We supply tools to bicycle workshops, and our trade customers want a bench stand for truing wheels.
We need about 2,400 a year, and they will be used all day by people paid by the wheel.

1. Take hubs 100 to 200 mm wide over the locknuts, with 9 and 10 mm axle ends. Also take through-axle hubs with 12, 15 and 20 mm bores, up to 197 mm wide.
2. Take 16 to 29 in wheels with the tyre on, up to 760 mm across and 75 mm wide. Bare rims run up to 100 mm wide.
3. Hold every hub on the same middle plane within 0.5 mm, without resetting between wheels.
4. Go from the narrowest hub to the widest in no more than ten turns or strokes of a hand control.
5. Show side wobble and roundness at both sides of the rim. Whatever sits next to the rim must resist 1 N, give way before 10 N and return to its setting.
6. Carry 200 N at the axle, down or along it: a heavy wheel and a leaning hand.
7. Fit our benches, which have M8 bolts on 200 mm centres, or a vice that opens 100 mm.
8. Weigh no more than 8 kg, since mechanics take it to events.
9. Last ten years at 15 wheels a day, indoors, with wet wheels, grease and degreaser.
10. Cost no more than 95 euros to make, with no more than 40,000 euros of tooling in total.

The maker is a general metal-products firm. It has welding, machining, sheet-metal work, presses, tube bending and a paint line. It buys castings, forgings, extrusions, plastic mouldings, springs, plating and standard hardware from regular suppliers.

# The design

## The hand on the crank is the worst load

The 200 N at the axle is modest. A mechanic closing the stand hard on a hub loads it more. I assume 4 Nm at the control, a 1/2-8 Acme thread and friction of 0.15.

- Force per nut, with two nuts on one shaft: 4,000 / (2 × 1.39 mm) ≈ 1,440 N.
- Squeeze on the hub, with levers of 100 mm below the pivot and 318 mm above: 1,440 × 100 / 318 ≈ 450 N.
- Force on each pivot: 1,440 + 450 ≈ 1,890 N, pushing the towers apart.

## One plane for every hub, in ten turns

| Choice | Option | At the brief's limits | Result |
|---|---|---|---|
| Centring | One fixed upright, one moving | Middle shifts 50 mm between 100 and 200 mm hubs | Rejected |
| Centring | Both uprights slide on rails, opposed threads | 100 / (2 × 3.18) = 16 turns | Rejected |
| Centring | Both uprights rock, opposed threads | 20.1 mm a turn, 5 turns | Chosen |
| Upright | Solid bar 38 × 20 mm | 2.6 kg each; 25,300 mm⁴ | Rejected |
| Upright | Bent 3 mm channel | About 56,000 mm⁴ at the pivot | Chosen |
| Rim gauge | Slide on a post under the axle | Must reach 334 mm high for a 16 in rim; a 760 mm tyre runs at 107 mm | Rejected |
| Rim gauge | Arm swinging from the front | 60° of swing | Chosen |

Rocking has a price. The uprights lean about 3° inward at a 100 mm hub and 6° outward at 200 mm, so locknuts touch near an edge.

## Uprights that rock one way only

Each upright is a tapered channel with a V notch in its web. Its weakest place in bending is the slot that stores a through-axle adapter: 450 N × 244 mm over the remaining section gives about 126 N/mm². S355 yields at 355 N/mm², which leaves room for the concentration at the slot's root.

A tube welded between the flanges carries two nylon bushes on a 3/8 in bolt. The tower is 41.44 mm wide inside. That takes the 38 mm upright, two 1.2 mm bush flanges, two 0.5 mm shims and 0.04 mm of play, which the lock nut takes up.

## A shaft that floats but cannot slide

The nuts swing on arcs, so the shaft rises and falls 3.3 mm over the full range. The tower slots are 17 mm high for a 12.7 mm shaft, leaving 4.3 mm. Collars bear on the towers through needle thrust bearings. These take the 640 N that a 200 N push along the axle puts on the shaft (200 × 318 / 100).

Loosening the collars lets the shaft slide for calibration. A spring between them keeps the bearings seated meanwhile.

## Reaching rims from 16 to 29 in

The arm is a tapered channel welded to a cross shaft. A torsion spring lifts it, and its tail rests on a screw that sets the height. At full lift the spring gives 1,850 N·mm/rad × 0.67 rad ≈ 1.2 Nm, against an estimated 0.7 Nm of weight and friction.

People will lift the stand by this arm. That puts 65 N × 266 mm ≈ 17 Nm on the tail. A plain 23 × 3 mm tail would see 500 N/mm² and yield. A welded rib brings it to about 145 N/mm².

## Two fingers that give way

Each finger swings on a stud with its own spring. One screw lifts both heels, 23.8 mm from the studs. The tips are 108 mm up, so a turn moves each tip about 4.8 mm, and they open to about 123 mm. Nylon caps protect the rim.

The spring gives 104 N·mm/rad × 1.66 rad = 0.17 Nm, or 1.6 N at the tip before friction and the finger's weight. Its coil takes 7.6 of the spacer's 8 mm.

## Through-axle hubs

A turned adapter lies in each notch. It has a tapered pilot and a centring cone for each bore. Fully open, there is 204 mm between the noses, enough for a 197 mm hub.

## Materials and processes under the tooling limit

Dies for every large sheet piece would compete with the moulds for 40,000 euros. I therefore laser-cut and brake-bend most sheet. Only the tower, a plain U needed 4,800 times a year, gets a simple die. All sheet blanks have their edges rounded by about 0.5 mm with an abrasive brush before they are bent or welded.

| Pieces | Material | Process | What it asks |
|---|---|---|---|
| Base tube, pivot tubes, head boss | S235 | Saw, then drill, ream or tap | Stock section |
| Towers | S235, 4 mm | Laser blank, U die | Inside radius of one thickness; pivot holes reamed after welding |
| Uprights, arm, front bracket | S355, cold-forming grade S355MC, 3 and 4 mm | Laser, press brake | Inside radius of one thickness |
| Head | S235, 4 mm | Laser, press brake | Thread cut after welding |
| Fingers, tail rib | S355, 3 and 4 mm | Laser | Flat; one finger plate serves both sides |
| Main shaft, barrel nuts, jam nut, collars, adjusting screws, spacers, adapters, knob insert | Free-cutting 11SMnPb30 | Turn | Never welded |
| Arm shaft, studs, threaded bush | S235 | Turn | Weldable |
| Knobs, crank handle | PA6-GF30 | Mould | Cored, with draft |
| Tip caps | PA6 | Mould | Snap latch |
| Springs | Spring steel | Coil | A core inside each torsion coil |
| Coil sleeve | Acetal | Turn | Press fit on the arm shaft |
| Badge | PC | Stamp from film | Round corners |

Nylon bushes, bearings, bolts, lock nuts, shims, moulded-in inserts and end caps are bought.

## Order of assembly

1. Weld the base, uprights and arm in jigs, ream, then powder coat.
2. Put the spring and sleeve on the arm's shaft, tilt the arm into its ears and fit bushes, washers and nuts. Build the fingers onto the head.
3. Push bushes and barrel nuts into the uprights.
4. Lay bearings and collars between the towers, squeeze in the spring and pass the shaft through.
5. Turn the shaft into the right nut until its end is flush, then start the left nut. This puts the two in step.
6. Fit shims, pivot bolts, jam nut and crank.
7. Fit both adjusting screws, centre the uprights and arm, then add adapters, caps and badge.

## Check against the brief

1. **Hubs: met.** The notch gap runs from 65 to 245 mm, and adapters cover the three bores.
2. **Wheels: to be tested.** The tips reach 153 mm from the axle, just enough for a 16 in rim, and open to about 123 mm. A 380 mm radius tyre clears the shaft's spring by about 25 mm. Clearance to the arm is estimated at several millimetres and is to be tested. Fat tyres wider than the 107 mm between the towers must come off.
3. **Middle plane: to be tested**, with a hub clamped and the stand calibrated. Without a hub, thread backlash lets each notch move some tenths.
4. **Turns: met; grip to be tested.** It takes 5 from a 100 mm to a 200 mm hub. A 197 mm hub on adapters asks for more, because the noses must first clear it and then close. From a 100 mm hub, each nut moves up to 23.0 mm to open fully and 6.0 mm to close: 29.0 / 3.18 ≈ 9.1 turns. A 1/2-13 thread would need up to 15. The coarser thread squeezes the hub about 6% less for the same hand, and holds by itself only while its friction stays above about 0.09. Its grip on a hub is therefore to be tested when greased. Grease can bring friction near that figure, so the shaft needs a brake if it creeps.
5. **Give at the rim: not met yet.** The two tips show wobble and roundness at both sides. With the tips shut, the spring gives 104 × 1.50 / 108 ≈ 1.4 N. Friction and weight take about 0.2 N, which leaves 1.2 N, or 1.1 N with a spring 10% slack: too close to call until measured. At the finger's stop it is still only about 3 N. With one turn fewer, the shut tips would resist 0.9 N, and more preload would overstress the wire at the stop. The extra turn lets the spring start tighter and end no higher, at 295 N·mm against 301. Outward, the arm must give. A 16 in rim pushes only about 73 mm from its shaft: with 10° too much preload, (1,240 + 320 − 700) / 73 ≈ 12 N, and somewhat more because friction then resists the push. The preload's upper limit must be lowered.
6. **Load: to be tested.** With squeeze and push together, the uprights see 126 × 650 / 450 = 182 of 355 N/mm², but the 3 mm tube wall under the tower feet needs a proof load.
7. **Mounting: met.** Holes are 9.5 mm on 200 mm centres, and the tube is 76.2 mm wide, with its lower 29 mm free for the vice's jaws. The holes lie under the main shaft, so the bench nuts are reached behind the end caps.
8. **Mass: estimated at 6.6 kg**, to be weighed.
9. **Life and environment: to be tested.** The blackened shaft depends on grease, which degreaser strips: plating or a greasing interval must be settled. Square plate edges could cut hands even under the powder, so they are rounded before coating, at the price of one more operation.
10. **Cost and tooling: not costed.** Stock tube, bought hardware, few dies and one mould for both adjusting knobs serve it. Quotes for all pieces, the dies, the jigs and the five moulds must be added up before release.

Still open: the crank knob is held by its jam nut alone and needs a pin or thread lock, the finger nuts are set by feel and need a specified drag, and the arm's only lower stop is its own adjusting knob, so the bracket needs one.

design.py (build123d, millimetres) builds the pieces and their assembly, and ends with product, the parts list, where each made piece names the folder of its shop programs. Its other words: bodies: what moves as one, the first standing still; joins: how the copies of a body hold; joints: a tree, each at 0 in the pose drawn; stops: copies that meet at the end of a range; loops: pins that close a linkage; couples: gears, screws, belts and cables; followers: pushed along until they touch; springs: their two ends; order: each copy with the way it comes from, and how far; show: about six seconds of the product at work; stands: false if it is held, hung or bolted down; mounted: what a wall, door or bench holds; comes_out: pulls right out; carries: the load of its use; yearly: how many are made in a year; spec: the ratings, loads, sizes and flows of such a product. Part 1 of 2:

FILE: design.py
"""Self-centring bicycle wheel truing stand."""

from math import acos, asin, atan2, cos, degrees, hypot, radians, sin, tan

from build123d import *


INCH = 25.4
THIN, THICK = 3, 4  # sheet; flanges are bent to an inside radius of one thickness; cut edges are brushed round, drawn square
EDGE = 0.5  # chamfer on turned ends
DRAFT = 1

# Threads
MAIN_D, MAIN_PITCH, MAIN_DRILL = INCH / 2, INCH / 8, 9.6  # 1/2-8 Acme
SCREW_D, COARSE_PITCH, FINE_PITCH = INCH * 3 / 8, INCH / 16, INCH / 24  # 3/8-16 UNC and 3/8-24 UNF
FINE_D, FINE_DRILL = INCH * 5 / 16, 6.9  # 5/16-24 UNF finger screw
STUD_D, NUT_PITCH = INCH / 4, INCH / 20  # 1/4-20 UNC studs and 1/2-20 UNF arm shaft

# Base
BASE_L, BASE_W, BASE_H, BASE_R = 245, 76.2, 38.1, 5
BASE_WALL = 3
BENCH_HOLE, BENCH_SPAN = 9.5, 200  # M8 bench bolts; their nuts are reached behind the end caps
CAP_HEAD = 3.5
CAP_DEEP = 6
TOWER_X, TOWER_H, TOWER_FOOT, TOWER_TOP = 53.5, 148, 67.5, 39
PIVOT_X, PIVOT_Z, BOLT_HOLE = 77, 170.5, 9.55  # reamed 0.376 in
SLOT_W, SLOT_L = 13.4, 17  # the main shaft rises and falls with the barrel nuts
BADGE_W, BADGE_H, BADGE_T, BADGE_R, BADGE_Z = 32, 68, 0.5, 4, 123
BADGE_X = TOWER_X + 2 * THICK + BADGE_W / 2  # on the flat of the flange

# Front bracket
BRACKET_W, BRACKET_Y, BRACKET_LOW = 133, -76.5, 29.5
ARM_Y, ARM_Z, EAR_R, EAR_HOLE = -43.5, 71, 17, INCH * 5 / 8
SCREW_Z, HUMP_R = 49, 11
BUSH_D, BUSH_L, BUSH_SPIGOT, BUSH_HOLE = 16, 18, 12.8, 13.2

# Uprights, from their pivot
LEAN = 1.5
UPRIGHT_W, UPRIGHT_H, WEB_X = 38, 328.5, -12.5
WEB_END = -39.5  # meets the tower when fully open
FLANGE_TOP, FLANGE_MID = 3.5, 28
FOOT_X, FOOT_Z, FOOT_R = 15.5, -100, 15
NOTCH_W, NOTCH_DEEP, NOTCH_R = 20.5, 23, 2  # for 9 and 10 mm axle ends
WEB_HOLE, WEB_HOLE_Z = 7, 228
STORE_X, STORE_Z, STORE_W = 16.5, 73.5, 8.5
TUBE_D, TUBE_BORE, TUBE_L = 14, 11.1, UPRIGHT_W - 2 * THIN - 0.2  # the jig springs the flanges onto the pivot tube
BARREL_HOLE, BARREL_D, SPOT_D, SPOT_X = 22, 21.95, 16, 8.5  # barrel nut, spot-faced round its thread
FLANGE_T, PIVOT_PLAY, PIVOT_WASHER_T = 1.2, 0.04, 0.8  # nylon bushes and steel washers
SHIM_T, SHIM_PLAY = 0.5, 0.04  # DIN 988, picked to fill the tower; the lock nut takes up the rest and nips the bushes' flanges
TOWER_W = UPRIGHT_W + 2 * (FLANGE_T + SHIM_T + THICK) + SHIM_PLAY
BOLT_L, BOLT_GRIP = 65.5, 49.2  # AN6-24A: the plain shank passes both bushes and enters the rear flange

# Main shaft
FOOT_AT = Pos(PIVOT_X, 0, PIVOT_Z) * Rot(0, -LEAN, 0) * Pos(FOOT_X, 0, FOOT_Z)
BARREL_X, SHAFT_Z = FOOT_AT.position.X, FOOT_AT.position.Z
JAM_X, JAM_H, KNOB_GRIP = 113.5, 10, 16
SHAFT_RIGHT, SHAFT_PLAIN = JAM_X + JAM_H + KNOB_GRIP, 61
SHAFT_LEFT = 2 * SPOT_X - SHAFT_RIGHT  # the nuts are in step if the left one starts when the right end is flush with its nut
RACE_D, RACE_T, NEEDLE_T = 23.8, 0.8, 2  # 1/2 x 15/16 in needle thrust bearing
COLLAR_D, COLLAR_L, COLLAR_BORE, COLLAR_SLIT = 30, 13, 12.75, 1.5
CLAMP_D, CLAMP_PITCH, CLAMP_L, CLAMP_AT, CLAMP_SEAT, CLAMP_CLEAR, CLAMP_BORE = 5, 0.8, 14, 10.5, 4.5, 5.5, 9  # M5, class 12.9, at 8 to 9 Nm
RACE_X = TOWER_X - 0.02
COLLAR_X = RACE_X - 2 * RACE_T - NEEDLE_T - COLLAR_L
COIL_D, COIL_WIRE, COIL_TURNS = 19, 1.6, 10
COIL_FREE = 92

# Knobs, from the hub's end
KNOB_D, CRANK_D, KNOB_RIM, KNOB_DOME, KNOB_EDGE, KNOB_WALL = 59, 64, 21, 15, 9.5, 3.5
KNOB_HUB, CRANK_HUB = 17, 24
RIBS, RIB_T, RIB_START = 6, 2.2, 8
KNOB_SEAT = KNOB_RIM + KNOB_DOME - KNOB_WALL  # depth of the steel in a knob
KNOB_END = KNOB_SEAT + 2  # both adjusting screws keep the bar's size this far; the mould shuts on it and their threads pass
INSERT_D, INSERT_THREAD, INSERT_DEEP = 17, 18, 28
M5_INSERT_D, M5_INSERT_L, M8_INSERT_D, M8_INSERT_L = 8, 10, 11, 16  # moulded-in brass inserts
CRANK_R, CRANK_TURN, BOSS_D, BOSS_TOP = 23, 13, 14, 34
HANDLE_L, HANDLE_BALL, HANDLE_NECK = 24, 20, 12.5
BALL_Z = HANDLE_L - 7.5
SHOULDER_D, SHOULDER_L, SHOULDER_HEAD, HANDLE_THREAD, HANDLE_SCREW_L = 6, 12, 10, 5, 21.5  # ISO 7379
HANDLE_SEAT = SHOULDER_L - 0.3

# Arm, from its shaft: z along it, y out of its web
ARM_TILT, ARM_L, ARM_ROOT_W, ARM_HEAD_W = 45, 266, 70, 39
ARM_TOP, ARM_EDGE = MAIN_D / 2 + THIN, -11.5
ARM_STEP_Y, ARM_STEP_Z = -4.5, 245.5
TAIL_W, TAIL_L, TAIL_BEND = 23, 29, 70
TAIL_RIB_H = 9  # bears the stand's weight when it is lifted by the arm
TAB_Z, TAB_W, TAB_L = 93, 12, 12
ARM_SHIFT = 3  # each way, to centre the fingers
ARM_WASHER_T = 2 * ARM_SHIFT - FLANGE_T  # thick enough that no thread enters an ear at full shift
ARM_SHAFT_L, ARM_PLAY = 168, 0.1  # the spring holds the shaft to one side of its bushes
ARM_THREAD = (ARM_SHAFT_L - BRACKET_W) / 2 - ARM_SHIFT
ARM_WIRE, ARM_COIL_R, ARM_COIL_PITCH, ARM_COIL_X, ARM_TURNS = 3, 13, 3.3, -56, 5
ARM_PRELOAD = 56  # degrees, give or take 10: enough to lift the arm everywhere
HOOK_Z, HOOK_R, HOOK_SAG, HOOK_END, CATCH_L, CATCH_R, CATCH_END = 81, 9, 0.15, 6, 26, 6, 1
SLEEVE_D, SLEEVE_BORE, SLEEVE_L = 21, 12.6, 23.8  # the coil's mandrel, pressed on the masked shaft up to the arm, whose welds lie inside the channel
SLEEVE_FLANGE_D, SLEEVE_FLANGE_T, SLEEVE_SINK = 26, 1.5, 18  # the flange shuts the spring in; its countersink clears the arm bush at full shift
BRACKET_TOP = ARM_Z - ARM_COIL_R - ARM_WIRE / 2  # the spring's catch lies on it
SHANK_D, ARM_SCREW_L, ARM_SCREW_THREAD, SCREW_TIP_R = 8.5, 146, 60, 4

# Head, from the middle between the studs on its top face
HEAD_TILT, HEAD_ON_WEB = 9, 10
HEAD_BACK, HEAD_FRONT, HEAD_NARROW, HEAD_DROP, HEAD_FLARE = 8, -34, 25, 22, 43
STUD_X = 26
STUD_L, STUD_THREAD = 24.5, 9  # the finger turns on the plain shank
SPACER_D, SPACER_L, STUD_HOLE = 16, 8, 6.5  # the spacer is the finger spring's mandrel
FINGER_HOLE, FINGER_WASHER_T = 6.4, 1.6  # the lock nut is eased until the finger just swings under a nylon washer
FINGER_Z = -THICK - SPACER_L - THIN / 2
FINGER_SCREW_L, FINGER_SCREW_THREAD, WEB_PASS = 80, 41.5, 11
BOSS_OD, BOSS_L = 11, 6  # behind the head's flange, for a longer thread
FINGER_WIRE, FINGER_COIL_R, FINGER_COIL_PITCH, FINGER_TURNS, FINGER_PRELOAD = 1.3, 9.5, 1.35, 5, 95
PIN_BEND, PIN_L, PIN_HOLE, PIN_ANGLE = 1.95, 2.5, 2.5, -102  # the spring's ends stand in holes of head and finger
PIN_R = hypot(FINGER_COIL_R, PIN_BEND)

# Fingers, from their stud
HEEL_X, HEEL_Y, HEEL_R = 2.2 - STUD_X, -2.5, 1.5
TIP_X, TIP_Y, NECK_W = 11, 108, 10.5
TIP_W, TIP_L, NIB_W, NIB_L = 8, 9, 3, 5  # inside the cap
CAP_W, CAP_T, CAP_L, NOSE_D, NOSE_L = 15, 7, 11, 6.5, 8.5
CAP_DEPTH = CAP_L + NOSE_L - 2.5  # the nose is cored
CAP_PLAY, CRUSH_D, CRUSH = 0.1, 1, 0.04  # six ribs in the pocket grip the finger
LATCH_T, LATCH_W, LATCH_L, LATCH_TAB = 1.6, 5, 14.5, 5
BARB_AT, BARB_L, BARB_BITE, BARB_SLOPE, BARB_LIFT = 10, 3, 0.8, 30, 0.25  # the sloped barb stays lifted on its notch's edge and draws the cap home

# Thru-axle adapters
CONE_D, CONE_RIM, CONE_TIP, CONE_NOSE = 22, 4, 4, 3  # fingers hold the knurled rim while the knob is tightened; the nose finds the hub's bore
PILOTS = ((20, 2), (15, 2), (12, 5))  # hub bore and length of the pilot that carries it; a 90 degree cone behind each centres it
PILOT_PLAY, PILOT_TAPER = 0.15, 10  # the taper lets the uprights lean
ADAPTER_STUD, ADAPTER_PITCH, ADAPTER_L = 8, 1.25, 22  # M8
LOBE_R, LOBE_W, LOBE_T, LOBE_WAIST, LOBE_WALL = 20.5, 7, 12, 7.5, 2.2
LOBE_HUB, LOBE_HUB_L = 17, M8_INSERT_L  # at the notch, the hub keeps the lobes clear of the flanges

UP = (Align.CENTER, Align.CENTER, Align.MIN)
DOWN = (Align.CENTER, Align.CENTER, Align.MAX)
CUT = Mode.SUBTRACT


def polar(r, angle):
    return r * cos(radians(angle)), r * sin(radians(angle))


def outline(*corners):
    """A face through corners (x, y), or (x, y, radius) where they are rounded."""
    with BuildSketch() as face:
        Polygon(*[c[:2] for c in corners], align=None)
        for x, y, radius in (c for c in corners if len(c) == 3):
            fillet(face.vertices().sort_by_distance((x, y, 0))[0], radius)
    return face.sketch


def turned(*corners):
    """A round piece along z from its half section (r, z)."""
    with BuildPart() as piece:
        with BuildSketch(Plane.XZ):
            add(outline(*corners))
        revolve(axis=Axis.Z)
    return piece.part


def channel(width, depth, t):
    """A bent U section: the web's outer face on x = 0, the flanges toward +x."""
    out, inside = width / 2, width / 2 - t
    return outline((depth, out), (0, out, 2 * t), (0, -out, 2 * t), (depth, -out),
                   (depth, -inside), (t, -inside, t), (t, inside, t), (depth, inside))


def ring(d, bore, length):
    return turned((bore / 2, 0), (d / 2, 0), (d / 2, length), (bore / 2, length))


def wire_path(rows):
    """A wire's centre line from the origin along x, and its end; each row is feed, turn, bend, radius, pitch."""
    here, path = Location(), []
    for feed, turn, bend, radius, pitch in rows:
        if feed:
            path.append(here * Edge.make_line((0, 0, 0), (feed, 0, 0)))
        here = here * Pos(feed, 0, 0) * Rot(turn, 0, 0) * Pos(0, radius, 0)
        rise = pitch * bend / 360
        if bend:
            arc = Edge.make_helix(pitch, rise, radius) if pitch else Edge.make_circle(radius, end_angle=bend, start_angle=0)
            path.append(here * Rot(0, 0, -90) * arc)
        here = here * Pos(0, 0, rise) * Rot(0, 0, bend) * Pos(0, -radius, 0)
    return Wire(path), here


def bent_wire(d, rows):
    with BuildPart() as wire:
        with BuildSketch(Plane.YZ):
            Circle(d / 2)
        sweep(path=wire_path(rows)[0])
    return wire.part


# ---- Base


def make_base_tube():
    with BuildPart() as tube:
        with BuildSketch(Plane.YZ):
            RectangleRounded(BASE_W, BASE_H, BASE_R)
            offset(amount=-BASE_WALL, mode=CUT)
        extrude(amount=BASE_L / 2, both=True)
        with GridLocations(BENCH_SPAN, 0, 2, 1):
            Hole(BENCH_HOLE / 2)
    return tube.part


def make_tower():
    with BuildPart() as tower:
        with BuildSketch():
            add(channel(TOWER_W, TOWER_FOOT, THICK))
        extrude(amount=TOWER_H)
        with BuildSketch(Plane.XZ):
            add(outline((0, 0), (TOWER_FOOT, 0), (TOWER_TOP, TOWER_H, 15), (0, TOWER_H)))
            with Locations((PIVOT_X - TOWER_X, PIVOT_Z - BASE_H)):
                Circle(BOLT_HOLE / 2, mode=CUT)
        extrude(amount=TOWER_W, both=True, mode=Mode.INTERSECT)
        with BuildSketch(Plane.YZ), Locations((0, SHAFT_Z - BASE_H)):
            SlotOverall(SLOT_L, SLOT_W, rotation=90)
        extrude(amount=THICK, mode=CUT)
    return tower.part


def make_front_bracket():
    back, top, face = -TOWER_W / 2, ARM_Z + EAR_R, Plane.XZ.offset(-BRACKET_Y)
    with BuildPart() as bracket:
        with BuildSketch(Plane.XY.offset(BRACKET_LOW)), Locations((0, BRACKET_Y)):
            add(channel(BRACKET_W, back - BRACKET_Y, THICK), rotation=90)
        extrude(amount=top - BRACKET_LOW)
        with BuildSketch(Plane.YZ):
            add(outline((BRACKET_Y, BRACKET_LOW), (-BASE_W / 2, BRACKET_LOW), (-BASE_W / 2, BASE_H, BASE_R), (back, BASE_H),
                        (back, top, 11), (ARM_Y - 13, top, 13), (BRACKET_Y + 10, BRACKET_TOP, 2.5), (BRACKET_Y, BRACKET_TOP)))
            with Locations((ARM_Y, ARM_Z)):
                Circle(EAR_HOLE / 2, mode=CUT)
        extrude(amount=BRACKET_W, both=True, mode=Mode.INTERSECT)
        with BuildSketch(face), Locations((0, SCREW_Z)):
            Circle(HUMP_R)
        extrude(amount=-THICK)
        with Locations(face * Pos(0, SCREW_Z)):
            Hole(BUSH_HOLE / 2, THICK)
    return bracket.part


def make_threaded_bush():
    return turned((SCREW_D / 2, 0), (BUSH_SPIGOT / 2 - EDGE, 0), (BUSH_SPIGOT / 2, EDGE), (BUSH_SPIGOT / 2, THICK),
                  (BUSH_D / 2, THICK), (BUSH_D / 2, BUSH_L), (SCREW_D / 2, BUSH_L))


def make_badge():
    with BuildPart() as badge:
        with BuildSketch():
            RectangleRounded(BADGE_W, BADGE_H, BADGE_R)
        extrude(amount=BADGE_T)
    return badge.part


# ---- Uprights and their drive


def make_upright():
    inner, outer = FOOT_X - FOOT_R, FOOT_X + FOOT_R
    with BuildPart() as upright:
        with BuildSketch(Plane.XY.offset(UPRIGHT_H)), Locations((WEB_X, 0)):
            add(channel(UPRIGHT_W, outer - WEB_X, THIN))
        extrude(amount=FOOT_Z - FOOT_R - UPRIGHT_H)
        with BuildSketch(Plane.XZ):
            add(outline((WEB_X, UPRIGHT_H), (WEB_X, WEB_END), (inner, WEB_END, 2), (inner, FOOT_Z), (outer, FOOT_Z),
                        (FLANGE_MID, 0), (FLANGE_TOP, UPRIGHT_H, 4)))
            with Locations((FOOT_X, FOOT_Z)):
                Circle(FOOT_R)
                Circle(BARREL_HOLE / 2, mode=CUT)
            Circle(TUBE_BORE / 2, mode=CUT)
            with Locations((STORE_X, STORE_Z)):  # storage slot for an adapter, flared upward
                Circle(STORE_W / 2, mode=CUT)
                Polygon((0, -STORE_W / 2), (10, -STORE_W / 2), (10, STORE_W / 2 + 6), (0, STORE_W / 2), align=None, mode=CUT)
        extrude(amount=UPRIGHT_W, both=True, mode=Mode.INTERSECT)
        with BuildSketch(Plane.YZ.offset(WEB_X)):
            add(outline((-NOTCH_W / 2, UPRIGHT_H), (0, UPRIGHT_H - NOTCH_DEEP, NOTCH_R), (NOTCH_W / 2, UPRIGHT_H)))
            with Locations((0, WEB_HOLE_Z)):
                Circle(WEB_HOLE / 2)
        extrude(amount=THIN, mode=CUT)
    return upright.part


def make_pivot_tube():
    return ring(TUBE_D, TUBE_BORE, TUBE_L)


def make_barrel_nut():
    with BuildPart() as nut:
        Cylinder(BARREL_D / 2, UPRIGHT_W)
        chamfer(nut.edges().filter_by(GeomType.CIRCLE), 2 * EDGE)
        with Locations(Plane.YZ.offset(SPOT_X), (-Plane.YZ).offset(SPOT_X)):
            Cylinder(SPOT_D / 2, BARREL_D, align=UP, mode=CUT)
        with Locations(Plane.YZ):
            Hole(MAIN_D / 2)
    return nut.part


def threaded_rod(start, end, pitch):
    with BuildPart() as rod:
        with Locations((0, 0, start)):
            Cylinder(MAIN_D / 2, end - start, align=UP)
        chamfer(rod.edges().filter_by(GeomType.CIRCLE), 0.7 * pitch)
    return rod.part


def make_main_shaft():
    return threaded_rod(SHAFT_LEFT, SHAFT_RIGHT, MAIN_PITCH)


def make_collar():
    with BuildPart() as collar:
        Cylinder(COLLAR_D / 2, COLLAR_L)
        chamfer(collar.edges().filter_by(GeomType.CIRCLE), EDGE)
        Hole(COLLAR_BORE / 2)
        Box(COLLAR_D, COLLAR_SLIT, COLLAR_L, align=(Align.MIN, Align.CENTER, Align.CENTER), mode=CUT)
        with Locations(Pos(CLAMP_AT, 0, 0) * Rot(-90, 0, 0)):
            Hole(CLAMP_D / 2)
            Cylinder(CLAMP_CLEAR / 2, COLLAR_D, align=UP, mode=CUT)
        with Locations(Pos(CLAMP_AT, CLAMP_SEAT, 0) * Rot(-90, 0, 0)):
            Cylinder(CLAMP_BORE / 2, COLLAR_D, align=UP, mode=CUT)
    return collar.part


def make_collar_spring():
    # The room that the open coil takes
    return ring(COIL_D, COIL_D - 2 * COIL_WIRE, 2 * COLLAR_X)


# ---- Knobs


def domed_knob(d, hub, boss=0):
    """A dome on a hub, cored from behind between ribs; a boss at that radius tapers away from the wall on both sides."""
    rim = d / 2 - KNOB_EDGE
    crown = (rim**2 + KNOB_DOME**2 - KNOB_EDGE**2) / (2 * (KNOB_DOME - KNOB_EDGE))
    blend, lean = degrees(acos(rim / (crown - KNOB_EDGE))), tan(radians(DRAFT))

    def skin(inset, start):
        edge = CenterArc((rim, KNOB_RIM), KNOB_EDGE - inset, start, blend - start)
        return edge @ 0, CenterArc((0, KNOB_RIM + KNOB_DOME - crown), crown - inset, blend, 90 - blend) @ 1

    with BuildPart() as room:
        with BuildSketch(Plane.XZ):
            with BuildLine():
                mouth, top = skin(KNOB_WALL, 0)
                Polyline(top, (0, 0), (mouth.X + KNOB_RIM * lean, 0), mouth)
            make_face()
            Polygon((0, 0), (hub / 2 - 0.3, 0), (hub / 2 - 0.3 + top.Y * lean, top.Y), (0, top.Y), align=None, mode=CUT)
        revolve(axis=Axis.Z)
        with BuildSketch(Plane.XY.offset(KNOB_SEAT)), PolarLocations(d / 3, RIBS, start_angle=180 / RIBS):
            Rectangle(d / 2, RIB_T)
        extrude(amount=-KNOB_SEAT - 1, taper=DRAFT / 2, mode=CUT)
        if boss:
            with BuildSketch(Plane.XY.offset(BOSS_TOP)), Locations((boss, 0)):
                Circle(BOSS_D / 2)
            extrude(amount=KNOB_RIM - BOSS_TOP, taper=DRAFT, mode=CUT)
    with BuildPart() as knob:
        with BuildSketch(Plane.XZ):
            with BuildLine():
                back, top = skin(0, -45)
                Polyline(top, (0, 0), (hub / 2 - 0.4, 0), (hub / 2 - 0.25, RIB_START), back)
            make_face()
        revolve(axis=Axis.Z)
        if boss:
            with BuildSketch(Plane.XY.offset(BOSS_TOP)), Locations((boss, 0)):
                Circle(BOSS_D / 2)
            extrude(amount=KNOB_RIM - BOSS_TOP, taper=-DRAFT)
        add(room.part, mode=CUT)
    return knob.part


def make_knob():
    with BuildPart() as knob:
        add(domed_knob(KNOB_D, KNOB_HUB))
        Cylinder(SCREW_D / 2, KNOB_SEAT, align=UP, mode=CUT)
    return knob.part


def make_crank_knob():
    with BuildPart() as knob:
        add(domed_knob(CRANK_D, CRANK_HUB, CRANK_R))
        Cylinder(INSERT_D / 2, KNOB_SEAT, align=UP, mode=CUT)
        with Locations((CRANK_R, 0, BOSS_TOP)):
            Hole(M5_INSERT_D / 2, M5_INSERT_L)
    return knob.part


def make_knob_insert():
    point = INSERT_DEEP + MAIN_DRILL / 2 * tan(radians(20))
    return turned((MAIN_D / 2, 0), (INSERT_D / 2, 0), (INSERT_D / 2, KNOB_SEAT), (0, KNOB_SEAT), (0, point),
                  (MAIN_DRILL / 2, INSERT_DEEP), (MAIN_DRILL / 2, INSERT_THREAD), (MAIN_D / 2, INSERT_THREAD))


def make_crank_handle():
    with BuildPart() as handle:
        with BuildSketch(Plane.XZ) as section:
            with Locations((0, BALL_Z)):
                Circle(HANDLE_BALL / 2)
            Polygon((0, 0), (BOSS_D / 2, 0), (HANDLE_NECK / 2, HANDLE_L / 2), (0, HANDLE_L / 2), align=None)
            Polygon((0, 0), (HANDLE_BALL, 0), (HANDLE_BALL, HANDLE_L), (0, HANDLE_L), align=None, mode=Mode.INTERSECT)
            fillet(section.vertices().sort_by_distance((HANDLE_NECK / 2, HANDLE_L / 3, 0))[0], 5)
            Polygon((0, 0), (SHOULDER_D / 2 + 0.25, 0), (SHOULDER_D / 2 + 0.1, HANDLE_SEAT), (SHOULDER_HEAD / 2 + 0.2, HANDLE_SEAT),
                    (SHOULDER_HEAD / 2 + 0.4, HANDLE_L), (0, HANDLE_L), align=None, mode=CUT)
        revolve(axis=Axis.Z)
    return handle.part


# ---- Gauge arm

ARM_TAPER = degrees(atan2((ARM_ROOT_W - ARM_HEAD_W) / 2, ARM_L))

HEAD_ON_ARM = Pos(0, ARM_TOP, ARM_L) * Rot(-HEAD_TILT, 0, 0) * Pos(0, HEAD_ON_WEB, THICK)


def arm_block(inset):
    """The tapered bar of which the arm is the skin."""
    half = [(ARM_ROOT_W / 2 - inset - z * tan(radians(ARM_TAPER)), z) for z in (2 * ARM_EDGE, ARM_L + 10)]
    with BuildPart() as block:
        with BuildSketch(Plane.XZ.offset(inset - ARM_TOP)):
            Polygon(*half, *[(-x, z) for x, z in half[::-1]], align=None)
        extrude(amount=ARM_TOP - ARM_EDGE)
        fillet(block.faces().sort_by(Axis.Y)[-1].edges().sort_by(SortBy.LENGTH)[-2:], 2 * THIN - inset)
    return block.part

def make_arm():
    flat, web_start = ARM_TOP - 2 * THIN, MAIN_D / 2 + 1
    tip = ARM_L + (ARM_TOP - ARM_STEP_Y) * tan(radians(HEAD_TILT))
    flange = Plane(Pos(-ARM_ROOT_W / 2, ARM_EDGE, 0) * Rot(0, ARM_TAPER, 0) * Pos(0, 0, TAB_Z))
    with BuildPart() as arm:
        add(arm_block(0))
        add(arm_block(THIN), mode=CUT)
        with BuildSketch(Plane.YZ):
            add(outline((ARM_TOP, web_start), (ARM_TOP, ARM_L), (flat, ARM_L), (ARM_STEP_Y, tip), (ARM_STEP_Y, ARM_STEP_Z + 2, 2),
                        (ARM_EDGE, ARM_STEP_Z - 2, 4), (ARM_EDGE, ARM_EDGE, -ARM_EDGE - 1), (0, ARM_EDGE), (0, web_start)))
            Circle(MAIN_D / 2 + 0.2, mode=CUT)
        extrude(amount=ARM_ROOT_W, both=True, mode=Mode.INTERSECT)
        with BuildSketch(Plane.YZ):  # the tail wraps round the shaft and rests on the arm screw
            with BuildLine():
                Line((MAIN_D / 2, web_start), (MAIN_D / 2, 0))
                wrap = CenterArc((0, 0), MAIN_D / 2, 0, -TAIL_BEND)
                PolarLine(wrap @ 1, TAIL_L, direction=wrap % 1)
                offset(amount=THIN, side=Side.LEFT, kind=Kind.INTERSECTION)
            make_face()
        extrude(amount=TAIL_W / 2, both=True)
        with Locations(flange):  # a tab keeps the spring's hook from sliding along
            Box(4 * THIN, 5 * THIN, TAB_W + 2 * THIN, mode=CUT)
        with BuildSketch(flange):
            add(outline((0, 3 * THIN), (0, 0, 2 * THIN), (TAB_L, 0), (TAB_L, THIN), (THIN, THIN, THIN), (THIN, 3 * THIN)))
        extrude(amount=TAB_W / 2, both=True)
        fillet(arm.edges().filter_by(Axis.Y).sort_by_distance(flange.from_local_coords((TAB_L, THIN / 2, 0)))[:2], 5)
        with Locations(Pos(0, ARM_TOP, ARM_L + (FINGER_Z + THICK) / cos(radians(HEAD_TILT)) - 0.3) * Rot(-90, 0, 0)):
            Hole(WEB_PASS / 2, THIN)  # for the finger screw
    return arm.part


def make_tail_rib():
    """About the arm shaft's axis, with the tail toward -y."""
    end = 2 - TAIL_L
    with BuildPart() as rib:
        with BuildSketch():
            add(outline((ARM_TOP, end), (ARM_TOP + 2, end), (ARM_TOP + TAIL_RIB_H, 3, 4), (ARM_TOP / 2, ARM_TOP + 1), (ARM_TOP / 2, 0), (ARM_TOP, 0)))
            Circle(ARM_TOP, mode=CUT)
        extrude(amount=THICK / 2, both=True)
    return rib.part


def make_arm_shaft():
    return threaded_rod(-ARM_SHAFT_L / 2, ARM_SHAFT_L / 2, NUT_PITCH)


HOOK_Y = ARM_EDGE - ARM_WIRE / 2 - HOOK_SAG
LEG_DROP = degrees(asin(ARM_COIL_R / hypot(HOOK_Z, HOOK_Y)) - atan2(HOOK_Y, HOOK_Z))
LEG_L = (HOOK_Z**2 + HOOK_Y**2 - ARM_COIL_R**2) ** 0.5 - HOOK_R
ARM_WIRE_ROWS = [(CATCH_END, 0, 180, CATCH_R, 0), (CATCH_L, 90, 360 * ARM_TURNS + 90 + ARM_TILT + LEG_DROP, ARM_COIL_R, ARM_COIL_PITCH),
                 (LEG_L, 90, 180, HOOK_R, 0), (HOOK_END, 0, 0, 0, 0)]


def make_arm_spring():
    # Drawn about the shaft's axis; under load the coil rides up 1 mm and bears on its sleeve
    return bent_wire(ARM_WIRE, ARM_WIRE_ROWS)


def make_coil_sleeve():
    r, bore, flange, sink = SLEEVE_D / 2, SLEEVE_BORE / 2, SLEEVE_FLANGE_D / 2, SLEEVE_SINK / 2
    return turned((bore, sink - bore), (sink, 0), (flange, 0), (flange, SLEEVE_FLANGE_T), (r, SLEEVE_FLANGE_T),
                  (r, SLEEVE_L - EDGE), (r - EDGE, SLEEVE_L), (bore + EDGE, SLEEVE_L), (bore, SLEEVE_L - EDGE))


def make_arm_screw():
    r, lead, seat = SCREW_D / 2, (SCREW_D - SHANK_D) / 2, ARM_SCREW_L - KNOB_END
    return turned((0, 0), (r, 0, SCREW_TIP_R), (r, ARM_SCREW_THREAD), (SHANK_D / 2, ARM_SCREW_THREAD + lead),
                  (SHANK_D / 2, seat - 3 * lead), (r, seat), (r, ARM_SCREW_L), (0, ARM_SCREW_L))


def make_head():
    bend = HEAD_FRONT + 2 * THICK
    with BuildPart() as head:
        with BuildSketch():
            add(outline((-HEAD_NARROW / 2, bend), (HEAD_NARROW / 2, bend), (HEAD_FLARE, HEAD_BACK, HEAD_BACK), (-HEAD_FLARE, HEAD_BACK, HEAD_BACK)))
            x, y = polar(PIN_R, PIN_ANGLE)
            for side in (1, -1):
                with Locations((side * STUD_X, 0)):
                    Circle(STUD_HOLE / 2, mode=CUT)
                with Locations((side * (STUD_X + x), y)):
                    Circle(PIN_HOLE / 2, mode=CUT)
        extrude(amount=-THICK)
        with BuildSketch(Plane.YZ):
            add(outline((bend + 1, 0), (HEAD_FRONT, 0, 2 * THICK), (HEAD_FRONT, -HEAD_DROP), (HEAD_FRONT + THICK, -HEAD_DROP),
                        (HEAD_FRONT + THICK, -THICK, THICK), (bend + 1, -THICK)))
        extrude(amount=HEAD_NARROW / 2, both=True)
        with Locations(Pos(0, HEAD_FRONT, FINGER_Z) * Rot(90, 0, 0)):
            Hole(FINE_D / 2, THICK + 1)
    return head.part


def make_head_boss():
    return ring(BOSS_OD, FINE_D, BOSS_L)


def make_stud():
    r, lead = STUD_D / 2, 0.7 * NUT_PITCH
    return turned((0, 0), (r - EDGE, 0), (r, EDGE), (r, STUD_L - lead), (r - lead, STUD_L), (0, STUD_L))


def make_spacer():
    return ring(SPACER_D, STUD_HOLE, SPACER_L)


def make_finger():
    """Seen as the right one; the left one is the same plate turned over."""
    top, low, end, step = TIP_Y + NECK_W / 2, TIP_Y - NECK_W / 2, TIP_X - TIP_L, TIP_X + EDGE
    catch = TIP_X + BARB_AT + (CAP_PLAY + BARB_LIFT) * tan(radians(BARB_SLOPE))
    with BuildPart() as finger:
        with BuildSketch():
            add(outline((HEEL_X, HEEL_Y - HEEL_R / 2), (-16, -2.5, 2), (-11, -5, 3), (15.5, -12, 6), (50.5, 7.5, 38), (30, top, 5), (step + 2, top),
                        (step, TIP_Y + TIP_W / 2), (end, TIP_Y + TIP_W / 2, 1), (end, TIP_Y - TIP_W / 2, 1), (step, TIP_Y - TIP_W / 2),
                        (step, low), (17.5, low, 3), (30, 21, 20), (-4, 9, 10), (HEEL_X, HEEL_Y + HEEL_R / 2)))
            with Locations((HEEL_X, HEEL_Y)):
                Circle(HEEL_R)
            with Locations((end, TIP_Y)):
                RectangleRounded(2 * NIB_L, NIB_W, 1)
            with Locations((catch + BARB_L / 2, top)):  # notch for the cap's latch
                RectangleRounded(BARB_L, 2 * BARB_BITE + 0.6, 0.2, mode=CUT)
            Circle(FINGER_HOLE / 2, mode=CUT)
            with Locations((PIN_R, 0)):
                Circle(PIN_HOLE / 2, mode=CUT)
        extrude(amount=THIN / 2, both=True)
    return finger.part


PIN_LAG = degrees(atan2(PIN_BEND, FINGER_COIL_R))
FINGER_WIND = 360 * FINGER_TURNS + PIN_ANGLE - 2 * PIN_LAG
FINGER_RISE = FINGER_COIL_PITCH * FINGER_WIND / 360
FINGER_WIRE_ROWS = [(PIN_L, 0, 90, PIN_BEND, 0), (0, 90, FINGER_WIND, FINGER_COIL_R, FINGER_COIL_PITCH), (0, 90, 90, PIN_BEND, 0), (PIN_L, 0, 0, 0, 0)]


def make_right_finger_spring():
    return bent_wire(FINGER_WIRE, FINGER_WIRE_ROWS)


def make_left_finger_spring():
    return mirror(make_right_finger_spring(), Plane.XY)


def make_finger_screw():
    r, lead, seat = FINE_D / 2, 0.7 * FINE_PITCH, FINGER_SCREW_L - KNOB_END
    return turned((0, 0), (r - lead, 0), (r, lead), (r, seat), (SCREW_D / 2, seat), (SCREW_D / 2, FINGER_SCREW_L), (0, FINGER_SCREW_L))


def make_tip_cap():
    """Its mouth lies on x = 0, the nose toward -x."""
    arm, barb, tab = NECK_W / 2 + CAP_PLAY, NECK_W / 2 - BARB_BITE, LATCH_L - LATCH_T
    crest = BARB_AT + (arm - barb) * tan(radians(BARB_SLOPE))
    rib, sunk = turned((0, 0), (CRUSH_D / 2, 0), (CRUSH_D / 2, TIP_L - 2), (CRUSH_D / 5, TIP_L - 1), (0, TIP_L - 1)), CRUSH_D / 2 - CRUSH
    with BuildPart() as cap:
        with BuildSketch(Plane.YZ):
            RectangleRounded(CAP_W, CAP_T, 1.5)
        extrude(amount=-CAP_L)
        fillet(cap.faces().sort_by(Axis.X)[0].edges(), 1)
        add(Rot(0, -90, 0) * turned((0, 0), (NOSE_D / 2, 0), (NOSE_D / 2, CAP_L + NOSE_L, NOSE_D / 2 - 0.5), (0, CAP_L + NOSE_L)))
        with BuildSketch():  # latch with its release tab
            add(outline((0, arm), (BARB_AT, arm), (crest, barb), (crest + BARB_L / 6, barb), (BARB_AT + BARB_L, arm), (LATCH_L, arm),
                        (LATCH_L, arm + LATCH_TAB, 0.5), (tab, arm + LATCH_TAB, 0.5), (tab, arm + LATCH_T, 0.5), (0, arm + LATCH_T)))
        extrude(amount=LATCH_W / 2, both=True)
        for width, deep, draft in ((TIP_W, TIP_L, DRAFT / 2), (NIB_W, CAP_DEPTH, 0)):
            with BuildSketch(Plane.YZ.offset(-deep)):
                Rectangle(width + 2 * CAP_PLAY, THIN + 2 * CAP_PLAY)
            extrude(amount=deep, taper=-draft, mode=CUT)
        for spots in ((TIP_W + 2 * sunk, 0, 2, 1), ((TIP_W + NIB_W) / 2, THIN + 2 * sunk, 2, 2)):
            with Locations(Plane.YZ.offset(-TIP_L)), GridLocations(*spots):
                add(rib)
    return cap.part


# ---- Thru-axle adapters


def cone_profile():
    """(r, z) from the rim to the nose."""
    points = [(CONE_D / 2, CONE_RIM)]
    for bore, length in PILOTS:
        (last, z), r = points[-1], bore / 2 - PILOT_PLAY
        points += [(r, z + last - r), (r - length * tan(radians(PILOT_TAPER)), z + last - r + length)]
    return [*points, (CONE_TIP / 2, points[-1][1] + CONE_NOSE)]


CONE_L = cone_profile()[-1][1]


def make_adapter():
    # The rim's knurl is drawn plain
    r, lead = ADAPTER_STUD / 2, 0.7 * ADAPTER_PITCH
    return turned((0, -ADAPTER_L), (r - lead, -ADAPTER_L), (r, lead - ADAPTER_L), (r, 0), (CONE_D / 2, 0), *cone_profile(), (0, CONE_L))


def lobes(inset):
    tip, half, waist = LOBE_R - inset, LOBE_W / 2 - inset, LOBE_WAIST - inset
    corners = [(tip, -half, 0.8 * half), (tip, half, 0.8 * half), (*polar(waist, 60), 8 + inset)]
    return outline(*[(*polar(hypot(x, y), degrees(atan2(y, x)) + turn), r) for turn in (0, 120, 240) for x, y, r in corners])


def make_adapter_knob():
    with BuildPart() as knob:
        with BuildSketch(Plane.XY.offset(LOBE_HUB_L)):
            add(lobes(0))
        extrude(amount=LOBE_T, taper=DRAFT)
        fillet(knob.faces().sort_by(Axis.Z)[-1].edges(), 1)
        with BuildSketch(Plane.XY.offset(LOBE_HUB_L)):  # the lobes are cored from behind
            add(lobes(LOBE_WALL))
            Circle(LOBE_HUB / 2 + 0.2, mode=CUT)
        extrude(amount=LOBE_T - 3, taper=DRAFT, mode=CUT)
        with BuildSketch(Plane.XY.offset(LOBE_HUB_L)):
            Circle(LOBE_HUB / 2)
        extrude(amount=-LOBE_HUB_L, taper=DRAFT)
        Cylinder(M8_INSERT_D / 2, M8_INSERT_L, align=UP, mode=CUT)
        with BuildSketch(Plane.XY.offset(LOBE_HUB_L + LOBE_T)):
            Circle(ADAPTER_STUD / 2 + 0.3)
        extrude(amount=-LOBE_T, taper=DRAFT / 2, mode=CUT)
    return knob.part


# ---- Bought parts


def hexagon(across, height):
    with BuildPart() as body:
        with BuildSketch():
            RegularPolygon(across / 2, 6, major_radius=False)
        extrude(amount=height)
        add(turned((0, 0), (across / 2, 0), (across, height / 2 - 0.1), (across, height / 2 + 0.1), (across / 2, height), (0, height)), mode=Mode.INTERSECT)
    return body.part


def nut(d, across, height, nylon=0):
    with BuildPart() as body:
        add(hexagon(across, height - nylon))
        if nylon:
            add(turned((0, 0), (0.47 * across, 0), (0.47 * across, height, nylon / 2), (0, height)))
        Hole(d / 2)
    return body.part


def make_pivot_bolt():
    with BuildPart() as bolt:
        Cylinder(SCREW_D / 2, BOLT_L, align=DOWN)
        chamfer(bolt.edges().sort_by(Axis.Z)[0], EDGE)
        add(hexagon(14.3, 6))
    return bolt.part


def socket_head(d, height, key, shank):
    with BuildPart() as screw:
        add(turned((0, height), *shank, (d / 2, 0), (d / 2, height - 0.4), (d / 2 - 0.4, height)))
        with BuildSketch(Plane.XY.offset(height)):
            RegularPolygon(key / 2, 6, major_radius=False)
        extrude(amount=-0.55 * height, mode=CUT)
    return screw.part


def make_collar_screw():
    r = CLAMP_D / 2
    return socket_head(8.5, 5, 4, [(0, -CLAMP_L), (r - EDGE, -CLAMP_L), (r, EDGE - CLAMP_L), (r, 0)])


def make_handle_screw():
    r, end = HANDLE_THREAD / 2, -HANDLE_SCREW_L
    return socket_head(SHOULDER_HEAD, 4.5, 3, [(0, end), (r, end), (r, -SHOULDER_L), (SHOULDER_D / 2, -SHOULDER_L), (SHOULDER_D / 2, 0)])


def flanged_bush(inside, d, overall, flange):
    bore, length = inside / 2, overall - FLANGE_T
    return turned((bore, -length), (d / 2 - 0.3, -length), (d / 2, EDGE - length), (d / 2, 0), (flange / 2, 0), (flange / 2, FLANGE_T), (bore, FLANGE_T))


def make_handle_insert():
    return ring(M5_INSERT_D, HANDLE_THREAD, -M5_INSERT_L)


def make_adapter_insert():
    return ring(M8_INSERT_D, ADAPTER_STUD, -M8_INSERT_L)


def make_end_cap():
    with BuildPart() as cap:
        with BuildSketch():
            RectangleRounded(BASE_W, BASE_H, BASE_R)
        extrude(amount=CAP_HEAD)
        fillet(cap.faces().sort_by(Axis.Z)[-1].edges(), 1.5)
        with BuildSketch():
            RectangleRounded(BASE_W - 2 * BASE_WALL, BASE_H - 2 * BASE_WALL, BASE_R - BASE_WALL)
            offset(amount=-1.8, mode=CUT)
        extrude(amount=-CAP_DEEP)
    return cap.part


# ---- Places

ALONG_X, TO_FRONT, TO_BACK, OTHER_SIDE = Rot(0, 90, 0), Rot(90, 0, 0), Rot(-90, 0, 0), Rot(0, 0, 180)
SIDES = (Location(), OTHER_SIDE)  # right, left
UPRIGHTS = [side * Pos(PIVOT_X, 0, PIVOT_Z) * Rot(0, -LEAN, 0) for side in SIDES]
BOLTS = [Pos(x, 0, PIVOT_Z) * TO_FRONT for x in (PIVOT_X, -PIVOT_X)]
STORES = [place * Pos(STORE_X, 0, STORE_Z) * way for place, way in zip(UPRIGHTS, (TO_FRONT, TO_BACK))]
SHAFT_ENDS = [side * Pos(0, 0, SHAFT_Z) * ALONG_X for side in SIDES]
COLLARS = [end * Pos(0, 0, COLLAR_X + COLLAR_L / 2) * Rot(0, 0, 90) for end in SHAFT_ENDS]
CRANK = SHAFT_ENDS[0] * Pos(0, 0, JAM_X + JAM_H) * Rot(0, 0, 180 + CRANK_TURN)
HANDLE = CRANK * Pos(CRANK_R, 0, BOSS_TOP)
ARM = Pos(0, ARM_Y, ARM_Z) * Rot(ARM_TILT, 0, 0)
EARS = [Pos(0, ARM_Y, ARM_Z) * side * Pos(BRACKET_W / 2, 0, 0) * ALONG_X for side in SIDES]
ARM_SPRING = Pos(ARM_COIL_X - 2 * CATCH_R, ARM_Y - CATCH_L + CATCH_END, ARM_Z - ARM_COIL_R) * Rot(0, 0, -90)
SLEEVE = ARM * Pos(-ARM_ROOT_W / 2 - SLEEVE_D / 2 * tan(radians(ARM_TAPER)) - SLEEVE_L, 0, 0) * ALONG_X
HEAD = ARM * HEAD_ON_ARM
STUDS = [HEAD * Pos(x, 0, 0) * Rot(180, 0, 0) for x in (STUD_X, -STUD_X)]
FINGERS = [HEAD * Pos(0, 0, FINGER_Z) * Rot(0, turn, 0) * Pos(STUD_X, 0, 0) for turn in (0, 180)]
PIN_START = PIN_L + PIN_BEND - THICK - (SPACER_L - FINGER_RISE) / 2
FINGER_SPRINGS = [HEAD * Pos(STUD_X, 0, PIN_START) * Rot(0, 0, PIN_ANGLE) * Pos(PIN_R, 0, 0) * Rot(0, 0, -PIN_LAG + 180) * ALONG_X,
                  HEAD * Pos(-STUD_X, 0, PIN_START) * Rot(0, 0, 180 - PIN_ANGLE) * Pos(PIN_R, 0, 0) * Rot(0, 0, PIN_LAG) * ALONG_X]
FINGER_SCREW = HEAD * Pos(0, HEEL_Y - HEEL_R, FINGER_Z) * TO_FRONT
TAIL_LEAN = radians(ARM_TILT - TAIL_BEND)
BALL_OFF = SCREW_D / 2 - SCREW_TIP_R
TIP_AT = ARM_Y + SCREW_TIP_R + (MAIN_D / 2 - SCREW_TIP_R + (ARM_Z - SCREW_Z + BALL_OFF) * sin(TAIL_LEAN)) / cos(TAIL_LEAN)
ARM_SCREW = Pos(0, TIP_AT, SCREW_Z) * TO_FRONT

if __name__ == "__main__":
    tower, upright, tube, barrel, collar = make_tower(), make_upright(), make_pivot_tube(), make_barrel_nut(), make_collar()
    finger, cap, stud, spacer, knob = make_finger(), make_tip_cap(), make_stud(), make_spacer(), make_knob()
    adapter, adapter_knob, end_cap, bolt, clamp = make_adapter(), make_adapter_knob(), make_end_cap(), make_pivot_bolt(), make_collar_screw()
    upright_bush, arm_bush = flanged_bush(SCREW_D + PIVOT_PLAY, TUBE_BORE, INCH / 2, 16), flanged_bush(MAIN_D + ARM_PLAY, EAR_HOLE, INCH / 4, 20)
    race, needles = ring(RACE_D, MAIN_D + 0.1, RACE_T), ring(RACE_D - 0.2, MAIN_D + 0.1, NEEDLE_T)
    pivot_nut, arm_nut, finger_nut = nut(SCREW_D, 14.3, 7, 2), nut(MAIN_D, 19, 7.5, 2), nut(STUD_D, 11.1, 5.2, 1.6)
    pivot_washer, arm_washer, m8_insert = ring(19, 10, PIVOT_WASHER_T), ring(22.2, 13, ARM_WASHER_T), make_adapter_insert()
    shim, finger_washer = ring(16, 10, SHIM_T), ring(12, FINGER_HOLE, FINGER_WASHER_T)
    assembly = Compound(children=[
        Pos(0, 0, BASE_H / 2) * make_base_tube(),  # Base tube-1
        *[side * Pos(TOWER_X, 0, BASE_H) * tower for side in SIDES],  # Tower
        Location() * make_front_bracket(),  # Front bracket-1
        Pos(0, BRACKET_Y, SCREW_Z) * TO_BACK * make_threaded_bush(),  # Threaded bush-1

        *[side * Pos(BASE_L / 2, 0, BASE_H / 2) * ALONG_X * Rot(0, 0, 90) * end_cap for side in SIDES],  # End cap

        Pos(BADGE_X, -TOWER_W / 2, BADGE_Z) * TO_FRONT * make_badge(),  # Badge-1
        *[place * upright for place in UPRIGHTS],  # Upright
        *[place * TO_FRONT * Pos(0, 0, -TUBE_L / 2) * tube for place in UPRIGHTS],  # Pivot tube
        *[place * way * Pos(0, 0, UPRIGHT_W / 2) * upright_bush for place in UPRIGHTS for way in (TO_FRONT, TO_BACK)],  # Upright bush
        *[place * Rot(turn, 0, 0) * Pos(0, 0, TOWER_W / 2 - THICK - SHIM_T) * shim for turn in (0, 180) for place in BOLTS],  # Pivot shim
        *[place * Rot(turn, 0, 0) * Pos(0, 0, TOWER_W / 2) * pivot_washer for turn in (0, 180) for place in BOLTS],  # Pivot washer
        *[place * Pos(0, 0, TOWER_W / 2 + PIVOT_WASHER_T) * bolt for place in BOLTS],  # Pivot bolt
        *[place * Rot(180, 0, 0) * Pos(0, 0, TOWER_W / 2 + PIVOT_WASHER_T) * pivot_nut for place in BOLTS],  # Pivot lock nut
        Pos(BARREL_X, 0, SHAFT_Z) * TO_FRONT * barrel,  # Right barrel nut-1
        Pos(-BARREL_X, 0, SHAFT_Z) * TO_FRONT * barrel,  # Left barrel nut-1
        SHAFT_ENDS[0] * make_main_shaft(),  # Main shaft-1
        *[place * collar for place in COLLARS],  # Collar
        *[place * Pos(CLAMP_AT, CLAMP_SEAT, 0) * TO_BACK * clamp for place in COLLARS],  # Collar screw
        *[end * Pos(0, 0, z) * race for end in SHAFT_ENDS for z in (COLLAR_X + COLLAR_L, RACE_X - RACE_T)],  # Race washer
        *[end * Pos(0, 0, RACE_X - RACE_T - NEEDLE_T) * needles for end in SHAFT_ENDS],  # Needle bearing
        SHAFT_ENDS[0] * Pos(0, 0, -COLLAR_X) * make_collar_spring(),  # Collar spring-1
        SHAFT_ENDS[0] * Pos(0, 0, JAM_X) * nut(MAIN_D, 19, JAM_H),  # Jam nut-1
        CRANK * make_knob_insert(),  # Knob insert-1
        CRANK * make_crank_knob(),  # Crank knob-1
        HANDLE * make_handle_insert(),  # Handle insert-1
        HANDLE * Pos(0, 0, 0.15) * make_crank_handle(),  # Crank handle-1
        HANDLE * Pos(0, 0, SHOULDER_L) * make_handle_screw(),  # Handle screw-1
        ARM * make_arm(),  # Arm-1
        ARM * Plane.YZ.location * Rot(0, 0, -TAIL_BEND) * make_tail_rib(),  # Tail rib-1
        ARM * ALONG_X * make_arm_shaft(),  # Arm shaft-1
        *[ear * arm_bush for ear in EARS],  # Arm bush
        *[ear * Pos(0, 0, FLANGE_T + 0.03) * arm_washer for ear in EARS],  # Arm washer
        *[ear * Pos(0, 0, FLANGE_T + 0.03 + ARM_WASHER_T) * arm_nut for ear in EARS],  # Arm lock nut
        ARM_SPRING * make_arm_spring(),  # Arm spring-1
        SLEEVE * make_coil_sleeve(),  # Coil sleeve-1
        ARM_SCREW * make_arm_screw(),  # Arm screw-1
        HEAD * make_head(),  # Head-1
        HEAD * Pos(0, HEAD_FRONT + THICK, FINGER_Z) * TO_BACK * make_head_boss(),  # Head boss-1
        *[place * stud for place in STUDS],  # Stud
        *[place * Pos(0, 0, THICK) * spacer for place in STUDS],  # Spacer
        FINGER_SPRINGS[0] * make_right_finger_spring(),  # Right finger spring-1
        FINGER_SPRINGS[1] * make_left_finger_spring(),  # Left finger spring-1
        *[place * finger for place in FINGERS],  # Finger
        *[place * Pos(0, 0, THICK + SPACER_L + THIN + 0.03) * finger_washer for place in STUDS],  # Finger washer
        *[place * Pos(0, 0, THICK + SPACER_L + THIN + 0.03 + FINGER_WASHER_T) * finger_nut for place in STUDS],  # Finger lock nut
        *[place * Pos(TIP_X, TIP_Y, 0) * cap for place in FINGERS],  # Tip cap
        FINGER_SCREW * make_finger_screw(),  # Finger screw-1
        *[screw * Pos(0, 0, length - KNOB_SEAT) * knob for screw, length in ((ARM_SCREW, ARM_SCREW_L), (FINGER_SCREW, FINGER_SCREW_L))],  # Knob
        *[store * Pos(0, 0, UPRIGHT_W / 2 - THIN) * Rot(180, 0, 0) * adapter for store in STORES],  # Adapter
        *[store * Pos(0, 0, UPRIGHT_W / 2) * Rot(0, 0, turn) * adapter_knob for store, turn in zip(STORES, (185, 85))],  # Adapter knob
        *[store * Pos(0, 0, UPRIGHT_W / 2) * Rot(180, 0, 0) * m8_insert for store in STORES],  # Adapter insert
    ])

BLUE, BLACK, PLASTIC = "#0a6fdc paint", "#1d1e21 paint", "black plastic"
STEEL, STRONG, TURNING, NYLON = "mild steel S235", "structural steel S355", "free-cutting steel 11SMnPb30", "PA6-GF30"
STRONG_SHEET = "S355MC"


def made(name, material, finish, **more):
    return {name: {"folder": name.lower().replace(" ", "_"), "material": material, "finish": finish, **more}}


def bought(name, what, material="steel", finish="zinc steel", **more):
    return {name: {"bought": what, "material": material, "finish": finish, **more}}


def thread(male, d, pitch, start, end):
    """A thread along z, or between two points."""
    start, end = [p if isinstance(p, tuple) else (0, 0, p) for p in (start, end)]
    return {"male": male, "d": d, "pitch": pitch, "from": start, "to": end}


def at(place, x=0, y=0, z=0):
    return tuple((place * Pos(x, y, z)).position)


def way(place, x=0, y=0, z=1):
    return tuple((place * Pos(x, y, z)).position - place.position)


def both(*names):
    return [f"{name}-{k}" for name in names for k in (1, 2)]


def pairs(first, second, how):
    return [[f"{first}-{k}", second if "-" in second else f"{second}-{k}", how] for k in (1, 2)]


def put(copies, side=None, travel=0, **more):
    return {"put": [copies] if isinstance(copies, str) else copies, **({"from": side, "travel": travel} if side else more)}


X, Y, Z, LEFT, FRONT = (1, 0, 0), (0, 1, 0), (0, 0, 1), (-1, 0, 0), (0, -1, 0)
OPEN, RAISED, SPREAD = 12, -17.6, 67.7  # where an upright meets its tower, the arm's tail the bush, and a finger the arm
CLOSED, LOWERED = -4.3, 42.3  # where the right barrel nut meets the jam nut, and the arm the lower knob
NUT_RANGE = [(Rot(0, OPEN - LEAN, 0) * Pos(FOOT_X, 0, FOOT_Z)).position.X + PIVOT_X - BARREL_X, JAM_X - BARREL_D / 2 - BARREL_X]
FLOAT = (SLOT_L - MAIN_D) / 2
FINGER_SCREW_OUT = HEAD_FRONT - HEEL_Y + HEEL_R
FINGER_SCREW_RANGE = [360 * travel / FINE_PITCH for travel in (FINGER_SCREW_OUT, FINGER_SCREW_OUT + FINGER_SCREW_THREAD - 1.5 * FINE_PITCH)]
CRANK_RANGE = [-360 * travel / MAIN_PITCH for travel in NUT_RANGE[::-1]]
ACROSS = (-SPOT_X, 0, 0), (SPOT_X, 0, 0)
ARM_SLIDE, ARM_SWING, FAR = (ARM_SHAFT_L - BRACKET_W) / 2 + THICK + 0.5, 16, 10000  # the arm's way into its two closed ears
RIGHT_EAR = (BRACKET_W / 2 - THICK / 2, ARM_Y, ARM_Z)
product = {
    "name": "Bicycle wheel truing stand",
    "yearly": 2400,
    "pieces": {
        **made("Base tube", STEEL, BLUE),
        **made("Tower", STEEL, BLUE),
        **made("Front bracket", STRONG, BLUE),
        **made("Threaded bush", STEEL, BLUE, threads=[thread(False, SCREW_D, COARSE_PITCH, 0, BUSH_L)]),
        **made("Badge", "PC", PLASTIC),
        **made("Upright", STRONG, BLACK),
        **made("Pivot tube", STEEL, BLACK),
        **made("Right barrel nut", TURNING, "zinc steel", threads=[thread(False, MAIN_D, MAIN_PITCH, *ACROSS)]),
        # The left nut's thread and the shaft's left thread are left-handed; listed without their hand
        **made("Left barrel nut", TURNING, "yellow zinc steel", threads=[thread(False, MAIN_D, MAIN_PITCH, *ACROSS)]),
        **made("Main shaft", TURNING, "blackened steel", threads=[thread(True, MAIN_D, MAIN_PITCH, SHAFT_LEFT, -SHAFT_PLAIN), thread(True, MAIN_D, MAIN_PITCH, SHAFT_PLAIN, SHAFT_RIGHT)]),
        **made("Collar", TURNING, "blackened steel"),
        **made("Collar spring", "spring steel", "blackened steel"),
        **made("Knob insert", TURNING, "zinc steel", threads=[thread(False, MAIN_D, MAIN_PITCH, 0, INSERT_THREAD)]),
        **made("Jam nut", TURNING, "blackened steel", threads=[thread(False, MAIN_D, MAIN_PITCH, 0, JAM_H)]),
        **made("Crank knob", NYLON, PLASTIC),
        **made("Crank handle", NYLON, PLASTIC),
        **made("Arm", STRONG, BLUE),
        **made("Tail rib", STRONG, BLUE),
        **made("Arm shaft", STEEL, BLUE),
        **made("Arm spring", "spring steel", "blackened steel"),
        **made("Arm screw", TURNING, "zinc steel", threads=[thread(True, SCREW_D, COARSE_PITCH, 0, ARM_SCREW_THREAD)]),
        **made("Head", STEEL, BLUE, threads=[thread(False, FINE_D, FINE_PITCH, (0, HEAD_FRONT, FINGER_Z), (0, HEAD_FRONT + THICK, FINGER_Z))]),
        **made("Head boss", STEEL, BLUE, threads=[thread(False, FINE_D, FINE_PITCH, 0, BOSS_L)]),
        **made("Stud", STEEL, BLUE),
        **made("Spacer", TURNING, "blackened steel"),
        **made("Right finger spring", "spring steel", "blackened steel", flexible=True),
        **made("Left finger spring", "spring steel", "blackened steel", flexible=True),
        **made("Finger", STRONG, "#4a4947 paint"),
        **made("Tip cap", "PA6", PLASTIC),
        **made("Finger screw", TURNING, "zinc steel", threads=[thread(True, FINE_D, FINE_PITCH, 0, FINGER_SCREW_THREAD)]),
        **made("Knob", NYLON, PLASTIC),
        **made("Adapter", TURNING, "blackened steel", threads=[thread(True, ADAPTER_STUD, ADAPTER_PITCH, -ADAPTER_L, -1.5 * ADAPTER_PITCH)]),
        **made("Adapter knob", NYLON, PLASTIC),
        **made("Coil sleeve", "acetal (POM)", PLASTIC),
        # Ribs of the plug, the bushes' slits and the bearing's cage and needles are left undrawn
        **bought("End cap", "ribbed plug for tube 3 x 1-1/2 in", "polyethylene", PLASTIC),
        **bought("Upright bush", "split flanged nylon bush 3/8 x 7/16 x 1/2 in", "PA6", "white plastic"),
        **bought("Arm bush", "split flanged nylon bush 1/2 x 5/8 x 1/4 in", "PA6", "white plastic"),
        **bought("Pivot washer", "flat washer 3/8 x 3/4 x 1/32 in"),
        **bought("Pivot shim", "shim ring 10 x 16 x 0.5, steel, DIN 988", finish="bright steel"),
